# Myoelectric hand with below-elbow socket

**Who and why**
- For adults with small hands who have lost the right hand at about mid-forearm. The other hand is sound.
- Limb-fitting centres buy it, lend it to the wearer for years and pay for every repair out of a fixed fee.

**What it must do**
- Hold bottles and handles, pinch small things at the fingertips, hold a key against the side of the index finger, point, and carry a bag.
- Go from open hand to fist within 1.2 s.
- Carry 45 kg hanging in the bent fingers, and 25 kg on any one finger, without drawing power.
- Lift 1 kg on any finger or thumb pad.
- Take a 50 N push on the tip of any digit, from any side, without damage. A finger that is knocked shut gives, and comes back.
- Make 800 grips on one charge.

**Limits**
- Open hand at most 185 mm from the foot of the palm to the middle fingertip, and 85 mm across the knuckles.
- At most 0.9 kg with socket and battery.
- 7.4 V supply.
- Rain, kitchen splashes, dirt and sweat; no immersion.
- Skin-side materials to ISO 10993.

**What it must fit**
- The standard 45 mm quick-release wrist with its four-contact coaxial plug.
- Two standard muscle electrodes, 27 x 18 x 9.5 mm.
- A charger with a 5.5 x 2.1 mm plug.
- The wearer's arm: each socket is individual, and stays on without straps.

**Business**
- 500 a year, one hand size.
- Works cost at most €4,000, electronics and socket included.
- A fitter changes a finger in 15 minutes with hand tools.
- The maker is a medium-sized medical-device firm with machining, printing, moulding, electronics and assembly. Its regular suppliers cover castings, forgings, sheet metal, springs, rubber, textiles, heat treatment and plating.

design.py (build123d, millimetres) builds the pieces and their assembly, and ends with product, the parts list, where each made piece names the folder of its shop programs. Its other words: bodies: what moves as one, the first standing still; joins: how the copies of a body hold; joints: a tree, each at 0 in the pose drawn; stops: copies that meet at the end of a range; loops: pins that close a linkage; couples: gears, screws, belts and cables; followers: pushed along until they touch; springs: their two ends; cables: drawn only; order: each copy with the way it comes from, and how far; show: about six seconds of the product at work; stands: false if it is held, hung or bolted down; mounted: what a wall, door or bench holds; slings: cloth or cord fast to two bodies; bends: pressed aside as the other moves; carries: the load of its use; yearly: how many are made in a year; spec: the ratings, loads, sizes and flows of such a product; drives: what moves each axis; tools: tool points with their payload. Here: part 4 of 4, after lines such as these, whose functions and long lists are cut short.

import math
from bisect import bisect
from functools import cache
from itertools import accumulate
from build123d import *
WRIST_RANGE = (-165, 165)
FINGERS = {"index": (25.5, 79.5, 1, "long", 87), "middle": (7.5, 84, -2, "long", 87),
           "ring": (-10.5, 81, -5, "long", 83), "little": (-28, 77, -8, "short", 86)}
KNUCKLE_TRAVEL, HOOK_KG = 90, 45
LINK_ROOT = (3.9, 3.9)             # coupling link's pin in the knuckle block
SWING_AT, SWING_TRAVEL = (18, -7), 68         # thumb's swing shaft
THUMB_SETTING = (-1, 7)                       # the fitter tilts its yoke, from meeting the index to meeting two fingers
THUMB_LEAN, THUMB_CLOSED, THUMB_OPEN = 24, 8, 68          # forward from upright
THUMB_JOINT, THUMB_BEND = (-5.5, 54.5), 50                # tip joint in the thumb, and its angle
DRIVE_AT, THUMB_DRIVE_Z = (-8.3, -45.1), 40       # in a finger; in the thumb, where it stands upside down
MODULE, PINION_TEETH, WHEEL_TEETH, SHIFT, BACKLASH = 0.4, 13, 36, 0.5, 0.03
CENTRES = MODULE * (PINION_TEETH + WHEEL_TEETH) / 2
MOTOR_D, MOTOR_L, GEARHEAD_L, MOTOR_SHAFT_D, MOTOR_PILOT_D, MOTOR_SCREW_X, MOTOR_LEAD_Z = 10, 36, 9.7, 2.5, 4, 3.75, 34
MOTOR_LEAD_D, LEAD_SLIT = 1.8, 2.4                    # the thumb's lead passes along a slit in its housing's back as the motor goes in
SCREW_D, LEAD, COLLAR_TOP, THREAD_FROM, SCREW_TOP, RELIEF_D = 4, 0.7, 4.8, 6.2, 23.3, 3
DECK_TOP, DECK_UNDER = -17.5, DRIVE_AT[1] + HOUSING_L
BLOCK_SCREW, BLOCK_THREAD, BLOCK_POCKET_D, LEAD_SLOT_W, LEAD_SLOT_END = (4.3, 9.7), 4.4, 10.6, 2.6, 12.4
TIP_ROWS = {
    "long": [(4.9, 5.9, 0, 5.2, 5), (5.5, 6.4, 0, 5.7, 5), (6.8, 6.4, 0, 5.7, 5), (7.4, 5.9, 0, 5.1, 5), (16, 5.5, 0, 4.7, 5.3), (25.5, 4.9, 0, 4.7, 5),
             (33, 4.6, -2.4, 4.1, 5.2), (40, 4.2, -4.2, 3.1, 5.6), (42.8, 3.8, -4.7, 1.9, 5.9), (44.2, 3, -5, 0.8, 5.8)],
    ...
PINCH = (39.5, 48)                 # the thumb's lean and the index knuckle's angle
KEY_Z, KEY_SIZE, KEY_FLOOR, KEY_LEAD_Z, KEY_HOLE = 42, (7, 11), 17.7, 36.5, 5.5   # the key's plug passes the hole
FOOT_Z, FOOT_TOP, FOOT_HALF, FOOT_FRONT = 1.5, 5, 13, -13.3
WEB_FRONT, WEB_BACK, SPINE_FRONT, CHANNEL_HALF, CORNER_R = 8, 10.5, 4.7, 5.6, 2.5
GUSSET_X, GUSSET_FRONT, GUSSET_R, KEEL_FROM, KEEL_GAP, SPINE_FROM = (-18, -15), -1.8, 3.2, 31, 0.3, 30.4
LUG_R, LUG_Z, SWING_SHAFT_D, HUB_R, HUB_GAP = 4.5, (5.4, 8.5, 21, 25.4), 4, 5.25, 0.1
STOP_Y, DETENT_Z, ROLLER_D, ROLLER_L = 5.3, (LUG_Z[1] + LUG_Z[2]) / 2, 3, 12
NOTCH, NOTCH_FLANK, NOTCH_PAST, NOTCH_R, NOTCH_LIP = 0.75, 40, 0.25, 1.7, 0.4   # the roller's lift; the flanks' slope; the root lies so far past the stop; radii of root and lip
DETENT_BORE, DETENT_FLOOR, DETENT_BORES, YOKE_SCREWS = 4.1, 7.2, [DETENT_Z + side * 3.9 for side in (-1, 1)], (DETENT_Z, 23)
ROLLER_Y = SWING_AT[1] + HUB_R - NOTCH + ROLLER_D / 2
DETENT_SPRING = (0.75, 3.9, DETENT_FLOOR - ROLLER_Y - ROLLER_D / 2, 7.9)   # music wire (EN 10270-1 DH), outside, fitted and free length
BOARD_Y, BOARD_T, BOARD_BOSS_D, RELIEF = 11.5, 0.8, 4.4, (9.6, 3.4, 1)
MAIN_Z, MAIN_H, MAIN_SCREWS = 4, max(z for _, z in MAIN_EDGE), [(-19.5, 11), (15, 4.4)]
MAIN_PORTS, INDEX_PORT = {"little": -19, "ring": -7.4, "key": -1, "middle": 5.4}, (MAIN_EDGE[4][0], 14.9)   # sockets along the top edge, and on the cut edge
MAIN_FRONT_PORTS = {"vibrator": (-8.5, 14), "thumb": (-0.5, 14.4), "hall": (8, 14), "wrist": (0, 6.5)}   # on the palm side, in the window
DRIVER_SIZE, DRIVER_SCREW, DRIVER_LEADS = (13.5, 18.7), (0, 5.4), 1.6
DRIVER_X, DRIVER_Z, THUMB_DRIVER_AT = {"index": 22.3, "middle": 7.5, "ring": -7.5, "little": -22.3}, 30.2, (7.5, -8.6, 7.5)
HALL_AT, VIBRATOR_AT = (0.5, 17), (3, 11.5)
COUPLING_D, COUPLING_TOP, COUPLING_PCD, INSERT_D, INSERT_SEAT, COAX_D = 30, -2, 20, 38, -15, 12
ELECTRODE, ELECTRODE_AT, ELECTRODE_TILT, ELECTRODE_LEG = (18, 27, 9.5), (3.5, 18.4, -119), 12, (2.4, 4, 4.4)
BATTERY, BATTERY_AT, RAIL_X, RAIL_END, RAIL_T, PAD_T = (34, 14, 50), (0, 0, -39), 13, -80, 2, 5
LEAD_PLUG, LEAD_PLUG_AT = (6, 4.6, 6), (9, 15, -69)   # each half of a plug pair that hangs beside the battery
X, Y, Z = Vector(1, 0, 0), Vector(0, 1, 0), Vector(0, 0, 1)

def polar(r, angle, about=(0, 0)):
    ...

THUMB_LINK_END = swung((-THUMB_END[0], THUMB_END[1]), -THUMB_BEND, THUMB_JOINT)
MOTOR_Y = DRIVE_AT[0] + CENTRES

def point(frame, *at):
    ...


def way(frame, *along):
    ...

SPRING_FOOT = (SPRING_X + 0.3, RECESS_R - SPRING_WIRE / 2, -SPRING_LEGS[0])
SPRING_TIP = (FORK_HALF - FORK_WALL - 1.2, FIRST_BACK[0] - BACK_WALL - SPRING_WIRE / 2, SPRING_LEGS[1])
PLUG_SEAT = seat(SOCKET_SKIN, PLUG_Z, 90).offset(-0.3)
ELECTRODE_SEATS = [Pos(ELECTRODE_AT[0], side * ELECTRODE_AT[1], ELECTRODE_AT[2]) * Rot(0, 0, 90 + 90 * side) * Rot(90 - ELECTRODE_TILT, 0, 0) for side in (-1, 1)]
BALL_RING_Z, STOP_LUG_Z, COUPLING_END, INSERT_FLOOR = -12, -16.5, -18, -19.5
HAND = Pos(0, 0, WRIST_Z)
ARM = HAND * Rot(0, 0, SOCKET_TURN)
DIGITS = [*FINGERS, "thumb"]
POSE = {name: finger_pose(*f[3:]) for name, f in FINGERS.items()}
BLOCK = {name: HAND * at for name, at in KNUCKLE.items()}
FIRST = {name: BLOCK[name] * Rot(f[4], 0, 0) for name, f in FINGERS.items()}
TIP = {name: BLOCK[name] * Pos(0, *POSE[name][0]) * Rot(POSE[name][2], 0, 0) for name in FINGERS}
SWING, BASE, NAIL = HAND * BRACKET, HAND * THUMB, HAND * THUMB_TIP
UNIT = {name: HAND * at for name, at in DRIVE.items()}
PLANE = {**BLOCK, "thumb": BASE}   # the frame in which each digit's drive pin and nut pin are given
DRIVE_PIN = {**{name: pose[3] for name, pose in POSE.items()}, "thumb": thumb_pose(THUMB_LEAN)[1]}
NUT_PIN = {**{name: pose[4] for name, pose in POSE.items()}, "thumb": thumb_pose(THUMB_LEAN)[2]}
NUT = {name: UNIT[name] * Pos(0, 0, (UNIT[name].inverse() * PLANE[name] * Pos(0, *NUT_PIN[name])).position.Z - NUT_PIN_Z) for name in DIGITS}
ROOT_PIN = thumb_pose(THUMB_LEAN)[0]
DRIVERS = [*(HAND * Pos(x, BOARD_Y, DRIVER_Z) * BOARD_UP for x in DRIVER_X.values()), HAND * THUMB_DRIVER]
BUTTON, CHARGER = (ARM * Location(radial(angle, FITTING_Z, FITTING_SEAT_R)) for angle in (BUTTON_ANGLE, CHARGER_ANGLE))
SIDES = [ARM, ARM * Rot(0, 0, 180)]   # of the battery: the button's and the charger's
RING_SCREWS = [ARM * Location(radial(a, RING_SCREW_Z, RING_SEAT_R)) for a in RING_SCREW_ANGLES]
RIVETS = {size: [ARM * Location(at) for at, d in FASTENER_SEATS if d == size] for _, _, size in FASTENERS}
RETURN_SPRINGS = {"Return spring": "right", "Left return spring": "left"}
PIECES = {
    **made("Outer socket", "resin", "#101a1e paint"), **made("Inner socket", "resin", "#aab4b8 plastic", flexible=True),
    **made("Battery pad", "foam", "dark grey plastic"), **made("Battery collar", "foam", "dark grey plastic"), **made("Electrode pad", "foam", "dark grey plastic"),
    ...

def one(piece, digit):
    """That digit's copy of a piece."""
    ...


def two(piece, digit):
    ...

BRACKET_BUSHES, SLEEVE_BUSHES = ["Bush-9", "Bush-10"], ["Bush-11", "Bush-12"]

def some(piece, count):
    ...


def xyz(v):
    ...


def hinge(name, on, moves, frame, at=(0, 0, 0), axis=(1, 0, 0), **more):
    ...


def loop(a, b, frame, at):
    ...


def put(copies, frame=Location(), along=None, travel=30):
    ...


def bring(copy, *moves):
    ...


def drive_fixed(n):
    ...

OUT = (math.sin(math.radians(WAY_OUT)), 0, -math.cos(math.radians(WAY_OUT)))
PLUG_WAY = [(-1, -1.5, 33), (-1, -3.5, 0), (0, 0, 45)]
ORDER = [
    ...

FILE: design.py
    # The wrist lead's crimped contacts are threaded through the cable bush before they are pushed into their plug.
    # The thumb's motor is plugged in through the palm shell's notch; the leads for the main board's front are drawn out through the chassis' window.
    # The cover is pulled over the thumb like a glove, and laid back on the palm shell.
    # Each drive link lies tipped toward the palm, loose on its nut, until its own finger is set on; the pin of the finger before passes behind it.
    # The key is plugged in by its long lead before the back shell is shut.
    {"group": "hand", "steps": [put("Coupling-1"), put("Coaxial socket-1", HAND, (0, 0, -1)), put("Wrist plate-1", HAND, (0, 0, 1), 10),
                                put("Chassis-1", HAND, (0, 0, 1), 10), put(some("Wrist screw", 4), HAND, (0, 0, 1), 16), put("Vibrator-1", HAND, (-1, 0, 0), 15),
                                *(put(copy, HAND, (0, 0, 1), 12) for copy in ("Dowel-9", "Cable bush-1", "Board spacer-1", "Drive board-5", "Thumb board screw-1")),
                                bring("@knuckles", (BLOCK["ring"], (0, 0, 1.7)), (HAND, (0, -6.5, 0)), (BLOCK["ring"], (-0.8, 0, 30))), put(some("Bar screw", 3), HAND, (0, 0, 1)),
                                put("Palm shell-1", HAND, (0, -1, 0), 35), put(some("Palm screw", 2), HAND, (0, -1, 0)),
                                put("@thumb", HAND, (0, -1, 0), 45), put(some("Yoke screw", 2), HAND, (0, 1, 0), 20),
                                put(["Main board-1", *some("Drive board", 4)], HAND, (0, 1, 0), 15), put(some("Main board screw", 2) + some("Drive board screw", 4), HAND, (0, 1, 0), 15),
                                bring("Palm cover-1", (SWING, (0, -26, 0)), (BASE, (0, 0, 110))),
                                *(step for n in FINGERS for step in (put(f"@{n} finger", BLOCK[n], (0, 0, 1), 60), put(two("Block screw", n), BLOCK[n], (0, 0, 1)),
                                                                     put(one("Drive pin", n), BLOCK[n], (-1, 0, 0), 17), put(one("Drive pin clip", n), BLOCK[n], (0, 0, 1), 25))),
                                put("@back", HAND, (0, 1, 0)), put(some("Shell screw", 2) + some("Short shell screw", 2), HAND, (0, 1, 0), 15)]},
    {"group": "insert", "steps": [put("Coupling insert-1"), put("Coaxial plug-1", ARM, (0, 0, -1))]},
    {"group": "liner", "steps": [put("Inner socket-1"), *(put(f"{piece}-{k + 1}", ARM * at, (0, 0, 1), 15) for k, at in enumerate(ELECTRODE_SEATS) for piece in ("Electrode", "Electrode pad"))]},
    put("Outer socket-1"),
    # Button and charging socket go in with their leads and plugs soldered on
    bring("Power button-1", (BUTTON, (0, 0, -16)), (ARM, (0, 0, 35))), put("Button nut-1", BUTTON, (0, 0, 1), 10),
    bring("Charging socket-1", (CHARGER, (0, 0, -10)), (ARM, (0, 0, 35))), put("Charging nut-1", CHARGER, (0, 0, 1), 10),
    put("Lamination ring-1", ARM, (0, 0, 1), 20),
    *(put(f"{piece}-{k + 1}", at, (0, 0, 1), 12) for k, at in enumerate(RING_SCREWS) for piece in ("Ring washer", "Ring screw")),
    {"group": "battery", "steps": [put("Battery-1"), *(put(f"Battery {piece}-{k}", ARM, (0, 0, z), 25) for piece in ("collar", "pad") for k, z in ((1, 1), (2, -1)))]},
    bring("@battery", (ARM, (0, 0, -76)), (ARM, [150 * c for c in OUT])),
    put("@liner", ARM, OUT, 170),
    *(put(f"{size} {piece}-{k + 1}", at, (0, 0, z), 12) for size, d in (("Large", 5), ("Small", 4)) for k, at in enumerate(RIVETS[d]) for piece, z in (("flange nut", -1), ("socket screw", 1))),
    put("Vent plug-1", ARM * Location(PLUG_SEAT), (0, 0, 1), 10),
    # The leads of button and charging socket are plugged to the battery's outside the ring, and pushed down beside it
    *({"put": [f"Lead plug-{k + 1}", f"Lead socket-{k + 1}"], "path": [xyz(way(at, *move)) for move in PLUG_WAY]} for k, at in enumerate(SIDES)),
    # The other leads are drawn out through the ring and plugged into the coaxial plug; then the insert is locked in, and the hand is pushed on
    put("@insert", ARM, (0, 0, 1), 25), put("Lock ring-1", ARM, (0, 0, 1), 10), put("@hand", HAND, (0, 0, 1), 30),
]

BODIES = {
    "socket": ["Outer socket-1"],
    "hand": ["Coupling-1", "Coaxial socket-1", "Wrist plate-1", "Chassis-1", "Knuckle bar-1", "Palm shell-1", "Palm cover-1", "Back shell-1", "Programme key-1", "Main board-1", "Thumb board screw-1",
             "Board spacer-1", "Cable bush-1", "Vibrator-1",
             *(copy for piece, count in (("Wrist screw", 4), ("Bar screw", 3), ("Dowel", 9), ("Palm screw", 2), ("Shell screw", 2), ("Short shell screw", 2), ("Main board screw", 2), ("Drive board", 5), ("Drive board screw", 4),
                                         ("Deck screw", 8), ("Block screw", 8), ("Knuckle block", 4), ("Knuckle pin", 4), ("Root pin", 4), ("Return spring", 4), ("Left return spring", 4)) for copy in some(piece, count)),
             *(copy for n in FINGERS for copy in drive_fixed(n))],
    "thumb yoke": ["Thumb yoke-1", "Swing shaft-1", *some("Detent spring", 2), "Hall switch-1", *some("Yoke screw", 2)],
    "detent roller": ["Detent roller-1"],
    "thumb bracket": ["Thumb bracket-1", "Magnet-1", "Thumb root pin-1", *BRACKET_BUSHES],
    "thumb": [*drive_fixed("thumb"), "Joint pin-5", "Thumb sleeve-1", *some("Sleeve screw", 2), *SLEEVE_BUSHES],
    "thumb tip": ["Thumb tip-1", "Thumb pad-1", "Thumb joint pin-1", "Thumb end pin-1"],
    "thumb link": ["Thumb link-1"],
}
JOINS = [["Lamination ring-1", "Outer socket-1", "glue"], *([p, "Battery-1", "glue"] for p in some("Battery pad", 2) + some("Battery collar", 2)), ["Vent plug-1", "Outer socket-1", "snap"],
         *([a, b, "glue"] for a, b in zip(some("Electrode pad", 2), some("Electrode", 2))), ["Coaxial plug-1", "Coupling insert-1", "press"], ["Coaxial socket-1", "Coupling-1", "press"],
         *(["Palm cover-1", on, "glue"] for on in ("Palm shell-1", "Knuckle bar-1", "Wrist plate-1", "Thumb sleeve-1")), ["Dowel-9", "Chassis-1", "press"],
         ["Programme key-1", "Back shell-1", "glue"], ["Vibrator-1", "Chassis-1", "glue"],
         ["Cable bush-1", "Chassis-1", "snap"], ["Hall switch-1", "Thumb yoke-1", "glue"], ["Swing shaft-1", "Thumb yoke-1", "press"], ["Magnet-1", "Thumb bracket-1", "glue"], ["Thumb root pin-1", "Thumb bracket-1", "press"],
         *([b, "Thumb bracket-1", "press"] for b in BRACKET_BUSHES), *([b, "Thumb sleeve-1", "press"] for b in SLEEVE_BUSHES),
         ["Joint pin-5", "Thumb housing-1", "press"], ["Thumb joint pin-1", "Thumb tip-1", "press"], ["Thumb end pin-1", "Thumb tip-1", "press"],
         ["Thumb pad-1", "Thumb tip-1", "glue"], ["Thumb drive pin-1", "Thumb drive link-1", "press"], *([pin, "Gear plate-1", "press"] for pin in some("Plate dowel", 2))]
OPPOSED = ("index", "middle")   # in the fist the thumb lies over these fingers, and each gives way before the other moves
JOINTS = [
    hinge("wrist", "socket", "hand", HAND, axis=(0, 0, 1), range=list(WRIST_RANGE), holds_by=["Coupling-1", "Coupling insert-1"]),
    hinge("thumb setting", "hand", "thumb yoke", HAND, (SWING_AT[0], WEB_FRONT, YOKE_SCREWS[0]), (0, -1, 0), range=list(THUMB_SETTING), holds_by=["Yoke screw-2", "Chassis-1"]),
    hinge("thumb swing", "thumb yoke", "thumb bracket", HAND, (*SWING_AT, DETENT_Z), (0, 0, 1), range=[0, SWING_TRAVEL], holds_by=["Detent roller-1", "Thumb bracket-1"]),
    {"name": "detent", "type": "slide", "on": "thumb yoke", "moves": "detent roller", "at": xyz(point(HAND, SWING_AT[0], ROLLER_Y, DETENT_Z)), "axis": [0, 1, 0], "range": [0, NOTCH]},
    hinge("thumb base", "thumb bracket", "thumb", BASE, axis=(-1, 0, 0), range=[THUMB_LEAN - THUMB_OPEN, THUMB_LEAN - THUMB_CLOSED],
          after={f"{n} knuckle": -FINGERS[n][4] for n in OPPOSED}),
    hinge("thumb tip", "thumb", "thumb tip", BASE, (0, *THUMB_JOINT), (-1, 0, 0)),
    hinge("thumb link", "thumb bracket", "thumb link", BASE, (0, *ROOT_PIN))]
LOOPS = [loop("thumb link", "thumb tip", BASE, THUMB_LINK_END), loop("thumb drive link", "thumb bracket", BASE, DRIVE_PIN["thumb"])]
COUPLES, SPRINGS = [], [{"copy": copy, "from": ["thumb yoke", xyz(point(HAND, SWING_AT[0], DETENT_FLOOR, z))],
                         "to": ["detent roller", xyz(point(HAND, SWING_AT[0], DETENT_FLOOR - DETENT_SPRING[2], z))]} for copy, z in zip(some("Detent spring", 2), DETENT_BORES)]
for n, (_, _, _, size, shut) in FINGERS.items():
    BODIES |= {f"{n} first": [one("First segment", n), one("Joint pin", n), *two("Knuckle bush", n), one("Drive pin", n), one("Drive pin clip", n)], f"{n} link": [one("Coupling link", n)],
               f"{n} tip": [one("Tip segment", n), one("Finger pad", n), one("End pin", n), *two("Bush", n)]}
    JOINS += [[one("Knuckle pin", n), one("Knuckle block", n), "press"], [one("Root pin", n), one("Knuckle block", n), "press"], [one("Joint pin", n), one("First segment", n), "press"],
              [one("End pin", n), one("Tip segment", n), "press"], [one("Finger pad", n), one("Tip segment", n), "glue"], [one("Screw bush", n), one("Drive housing", n), "press"],
              [one("Drive pin clip", n), one("Drive pin", n), "snap"], *([pin, "Knuckle bar-1", "press"] for pin in two("Dowel", n)),
              *([b, one("First segment", n), "press"] for b in two("Knuckle bush", n)), *([b, one("Tip segment", n), "press"] for b in two("Bush", n))]
    wait = {"after": {"thumb base": THUMB_LEAN - THUMB_OPEN}} if n in OPPOSED else {}
    JOINTS += [hinge(f"{n} knuckle", "hand", f"{n} first", BLOCK[n], range=[-shut, KNUCKLE_TRAVEL - shut], **wait), hinge(f"{n} middle joint", f"{n} first", f"{n} tip", TIP[n]),
               hinge(f"{n} link", "hand", f"{n} link", BLOCK[n], (0, *LINK_ROOT))]
    LOOPS += [loop(f"{n} link", f"{n} tip", BLOCK[n], POSE[n][1]), loop(f"{n} drive link", f"{n} first", BLOCK[n], DRIVE_PIN[n])]
    SPRINGS += [{"copy": one(piece, n), "from": ["hand", xyz(point(BLOCK[n], side * SPRING_FOOT[0], *SPRING_FOOT[1:]))],
                 "to": [f"{n} first", xyz(point(FIRST[n], side * SPRING_TIP[0], *SPRING_TIP[1:]))]} for piece, side in zip(RETURN_SPRINGS, (1, -1))]
for n in DIGITS:
    carrier, pins = ("thumb", ["Thumb drive pin-1"]) if n == "thumb" else ("hand", [])
    BODIES |= {f"{n} motor": [one("Motor shaft", n), one("Pinion", n)], f"{n} screw": [one(p, n) for p in ("Lead screw", "Screw wheel", "Wheel nut", "Bearing inner ring")],
               f"{n} nut": [one("Lead nut", n), one("Nut pin", n)], f"{n} drive link": [one("Drive link", n), *pins]}
    JOINS += [[one(a, n), one(b, n), "press"] for a, b in (("Guide pin", "Drive housing"), ("Nut pin", "Lead nut"))]
    JOINS += [[one(a, n), one(b, n), "glue"] for a, b in (("Pinion", "Motor shaft"), ("Wheel nut", "Lead screw"))]   # retaining compound; threadlocker, as the screw reverses
    JOINTS += [{**hinge(f"{n} nut", carrier, f"{n} nut", NUT[n], axis=(0, 0, 1)), "type": "slide"}, hinge(f"{n} drive link", f"{n} nut", f"{n} drive link", PLANE[n], (0, *NUT_PIN[n])),
               hinge(f"{n} screw", carrier, f"{n} screw", UNIT[n], axis=(0, 0, 1)), hinge(f"{n} motor", carrier, f"{n} motor", UNIT[n], (0, CENTRES, 0), (0, 0, 1))]
    COUPLES += [{"follows": f"{n} screw", "drive": f"{n} nut", "ratio": -360 / LEAD, "between": [one("Lead screw", n), one("Lead nut", n)]},
                {"follows": f"{n} motor", "drive": f"{n} screw", "ratio": -WHEEL_TEETH / PINION_TEETH, "between": [one("Pinion", n), one("Screw wheel", n)]}]


def lead(d, *stops, finish="black rubber"):
    return {"d": d, "finish": finish, "through": [[on, xyz(point(frame, *at)), xyz(way(frame, *along).normalized())] for on, frame, at, along in stops]}


def inside(*stops, on="hand", frame=HAND):
    return [(on, frame, at, along) for at, along in stops]


def coil(centre, r, z0, z1, start, sweep):
    """Slack, laid round the forearm's axis."""
    count, turn = round(abs(sweep) / 60), math.copysign(90, sweep)
    rise = (z1 - z0) / (r * math.radians(abs(sweep)))
    return [((*polar(r, a := start + sweep * k / count, centre), z0 + (z1 - z0) * k / count), (*polar(1, a + turn), rise)) for k in range(count + 1)]


UP, DOWN, BACK, LEFT, RIGHT, PLUG_Y = (0, 0, 1), (0, 0, -1), (0, 1, 0), (-1, 0, 0), (1, 0, 0), BOARD_Y + BOARD_T + 1
MAIN_TOP, PLUG_BASE = MAIN_Z + MAIN_H, INSERT_FLOOR - 4.5
FRONT_PORT = {name: ((x, BOARD_Y - {"wrist": 8.6, "thumb": 1.6}.get(name, 4.25), MAIN_Z + z), BACK) for name, (x, z) in MAIN_FRONT_PORTS.items()}
BUS_PORT = {**{n: [((x, PLUG_Y, MAIN_TOP), DOWN)] for n, x in MAIN_PORTS.items()},
            "index": [((DRIVER_X["index"], PLUG_Y, 23), DOWN), ((18.5, PLUG_Y, MAIN_Z + INDEX_PORT[1]), LEFT), ((INDEX_PORT[0], PLUG_Y, MAIN_Z + INDEX_PORT[1]), LEFT)]}
IN_ARM = dict(on="socket", frame=ARM)


def plugged(frame, d, lugs, finish):
    """From a fitting's lugs down to a plug pair beside the battery, and from that up into the battery's head."""
    (x, y, z), end, side = LEAD_PLUG_AT, LEAD_PLUG[2], dict(on="socket", frame=frame)
    return [lead(d, ("socket", *lugs), *inside(((7, 11.5, -33), (0.8, 0.5, -0.4)), ((10, y, -41), (-0.4, 0.2, -1)), ((1, y + 2, -51), DOWN), ((x, y, z + end), DOWN), **side), finish=finish),
            lead(d, *inside(((x, y, z - end), DOWN), ((0, y + 4, z - 12), LEFT), ((-11, y + 1, z), UP), ((-11, y - 2, -42), UP), ((-9.5, 5.5, -31.8), (0.5, -0.8, 0)),
                            ((-6, 1, BATTERY_AT[2]), DOWN), **side), finish=finish)]


# Rails: 7.4 V, 6 A peak, from the battery through its protection and switch, the coaxial plug and the wrist lead to the main board (a CLIK-Mate plug, two 3 A contacts a pole);
#   3.3 V, 100 mA, from the main board's regulator, for its controller, the Hall switch, the beeper and the vibrator;
#   3.3 V, 15 mA, from each drive board's regulator, for its controller and the encoder.
# Each motor and its encoder: the MOSFET bridge (1.7 A) and the counter of its own drive board, by a six-core lead (AWG 28) and a DF52 plug (1.5 A).
#   Its shunt holds it to 1.25 A, the stall current at 7.4 V, and the thumb to 0.8 A while all four fingers pull.
# Each drive board: 7.4 V through its own 1.5 A fuse, ground and the two-wire bus from the main board, by a flat four-core lead (AWG 28) and a 2 A plug.
# Electrodes: supply and signal at the coaxial plug, on to two inputs of the main board. Key (two cores), Hall switch (three) and vibrator (two wires): main board.
# The power button works the battery's switch and so cuts all drives; the charging socket feeds the battery's protection board; each by a two-core lead and an in-line plug.
# No brakes: the screws lock themselves.
CABLES = [
    lead(2.2, *inside(((-8, 0, BATTERY_AT[2]), UP), *coil((0, 0), 8, -28.8, -27.5, 250, 240), ((-9, -1, PLUG_BASE), (0, -0.8, 1)), **IN_ARM), finish="red rubber"),
    *(run for at, d, lugs, colour in zip(SIDES, (1, 1.4), ((BUTTON, (-2, 0, -16), LEFT), (CHARGER, (0, -1, -11.4), (-1, 0, -0.8))), ("black rubber", "red rubber"))
      for run in plugged(at, d, lugs, colour)),
    # the waves in each electrode's lead are slack enough to reach out of the ring
    *(lead(1.2, ("socket", ARM * at, (0, ELECTRODE[1] / 2, 7.5), (0, 1, 0)),
           *inside(((4.5, side * 15, -89), (0, -0.5 * side, 1)), *(((x, side * 10.8, z), UP) for x, z in ((4.5, -81), (-8, -71), (9, -61), (-7, -50), (side * 10.5, -37))),
                   ((side * 9.5, side * 3, PLUG_BASE), (0, -0.6 * side, 1)), **IN_ARM), finish="grey rubber") for side, at in zip((-1, 1), ELECTRODE_SEATS)),
    # a loop, which lets the wrist lead's plug out through the chassis' window
    lead(2.4, *inside(((0, 0, COUPLING_TOP), UP), ((0, -0.5, FOOT_TOP), (-0.2, 0, 1)), ((-7.5, -3.5, 12.2), (-0.8, -1, 0.2)), ((-4.5, -12, 13.5), RIGHT), ((0, -5, 13), (0, 1, -0.15)), FRONT_PORT["wrist"]),
         finish="red rubber"),
    *(lead(MOTOR_LEAD_D, *inside(((0, MOTOR_Y + MOTOR_D / 2, DRIVE_AT[1] + MOTOR_LEAD_Z), BACK), ((0, LEAD_SLOT_END, DECK_TOP), DOWN), ((0, LEAD_SLOT_END, DECK_UNDER), DOWN), frame=BLOCK[n]),
           *inside(((x, PLUG_Y, DRIVER_Z + DRIVER_SIZE[1]), DOWN))) for n, x in DRIVER_X.items()),
    *(lead(0.8, *inside(((x, BOARD_Y + BOARD_T, DRIVER_Z + DRIVER_LEADS), (0, 0.7, -1)), *BUS_PORT[n]), finish="grey rubber") for n, x in DRIVER_X.items()),
    lead(MOTOR_LEAD_D, ("thumb", BASE, (0, MOTOR_D / 2, THUMB_DRIVE_Z - MOTOR_LEAD_Z), (0, 1, -1)), ("thumb bracket", SWING, (0, 12, 3.5), (-0.2, 1, -0.1)),
         *inside(((8.5, -14, 21.3), (-1, 0.2, -0.15)), ((-11.2, -10, 20.5), (-1, 0.1, 0)), ((-16.8, -9.2, 14.9), DOWN),   # a loop, which the swing draws out
                 ((THUMB_DRIVER_AT[0] - DRIVER_SIZE[1], THUMB_DRIVER_AT[1], THUMB_DRIVER_AT[2] + BOARD_T + 1), RIGHT))),
    lead(0.8, ("hand", DRIVERS[4], (0, DRIVER_LEADS, BOARD_T), UP), *inside(((2.5, -3, 16.5), (-0.5, 1, 0.4)), FRONT_PORT["thumb"]), finish="grey rubber"),
    lead(0.8, *inside(((SWING_AT[0] - LUG_R - 0.75, HALL_AT[0], HALL_AT[1] - 1.5), DOWN), ((9.3, 0, 12), LEFT), ((5.7, 0.6, 15), (0, 0.3, 1)), FRONT_PORT["hall"])),
    *(lead(0.6, *inside(((GUSSET_X[0] - 1.5, VIBRATOR_AT[0] - 4, VIBRATOR_AT[1] + k), (0, -1, 0)), ((-15.5, -5.5 - k, 13.5 + k), (1, 0, 0.4)), ((-9.5 + k, -0.5, 17.5 + k), BACK),
                        (Vector(FRONT_PORT["vibrator"][0]) + X * k, BACK)), finish=colour) for k, colour in ((-0.5, "black rubber"), (0.5, "red rubber"))),
    lead(0.5, *inside(((0, KEY_FLOOR, KEY_LEAD_Z), (0, -1, 0.4)), ((1, 15.4, 42), (0.3, 0, 1)), ((6.5, 15.4, 47), RIGHT), ((12, 15.4, 40), DOWN),   # a loop, so that the shell can be held off
                      ((5, 15.4, 32), (-1, 0, -0.3)), *BUS_PORT["key"])),
]


def grip(seconds, thumb, swing=0, wrist=0, **fingers):
    knuckles = {f"{n} knuckle": fingers.get(n, fingers.get("rest", f[4])) - f[4] for n, f in FINGERS.items()}
    return {"move": {"wrist": wrist, "thumb setting": 0, "thumb swing": swing, "thumb base": THUMB_LEAN - thumb, **knuckles}, "seconds": seconds}

product = {
    "name": "Myoelectric hand on a below-elbow socket",
    "yearly": 500,
    "pieces": PIECES, "bodies": BODIES, "joins": JOINS, "joints": JOINTS, "loops": LOOPS, "couples": COUPLES, "springs": SPRINGS, "cables": CABLES, "order": ORDER,
    # Twisted on against either lug, the coupling frees its balls and lets the hand go; that lies inside the bought unit and is not drawn
    "stops": [*({"joint": "wrist", "at": a, "between": ["Coupling-1", "Coupling insert-1"]} for a in WRIST_RANGE),
              *({"joint": "thumb swing", "at": a, "between": ["Thumb bracket-1", "Thumb yoke-1"]} for a in (0, SWING_TRAVEL))],
    "followers": [{"joint": "detent", "between": ["Detent roller-1", "Thumb bracket-1"], "toward": -1}],
    "slings": [["Palm cover-1", "hand", "thumb"]],   # the rubber skin is fast to palm and thumb, and folds between them
    "bends": [["Palm cover-1", "Thumb bracket-1"]],
    # 5.7 mN m at stall and 1.5 rated, through 11.1:1 (86%) and a lead of 0.7 (35%), give 170 and 45 N at the nut, on a mean lever of 8.9 mm (thumb 10.1)
    "drives": [{"joint": "thumb base" if n == "thumb" else f"{n} knuckle", "by": [one("Motor", n), one("Motor shaft", n)],
                **({"rated": 0.44, "peak": 1.7, "speed": 79} if n == "thumb" else {"rated": 0.4, "peak": 1.5, "speed": 92})} for n in DIGITS],
    "tools": [*({"on": one("Finger pad", n), "at": xyz(point(TIP[n], 0, -7, TIP_ROWS[f[3]][6][0])), "payload_kg": 1} for n, f in FINGERS.items()),
              {"on": "Thumb pad-1", "at": xyz(point(NAIL, 0, -7, TIP_ROWS["thumb"][6][0])), "payload_kg": 1},
              {"on": "Knuckle bar-1", "at": xyz(point(HAND, 0, -22, 78)), "payload_kg": HOOK_KG}],
    "show": [grip(0.5, THUMB_OPEN), grip(1, THUMB_OPEN, rest=0), grip(0.7, PINCH[0], index=PINCH[1], rest=25),
             grip(0.6, THUMB_OPEN, rest=0), grip(0.8, THUMB_OPEN, SWING_TRAVEL, -60, rest=0), grip(0.9, THUMB_OPEN, SWING_TRAVEL, -60, index=65, rest=80),
             grip(0.7, 11, SWING_TRAVEL, -60, index=65, rest=80), grip(0.9, THUMB_OPEN, SWING_TRAVEL, 30, index=0, rest=80), grip(0.9, THUMB_OPEN, SWING_TRAVEL),
             grip(0.5, THUMB_OPEN), grip(0.5, THUMB_LEAN)],
    "carries": [{"on": [one("First segment", n) for n in FINGERS], "newtons": round(9.81 * HOOK_KG), "way": [0, 0, 1]}],   # a bag in the hook grip, the arm hanging
    "stands": False, "mounted": ["Inner socket-1"],   # it is worn, and the arm holds it over the elbow
    # 435 g of hand and wrist, about 285 g of socket and 80 g of battery: an estimate
    "spec": {"grams": 800, "volts": 7.4},
}
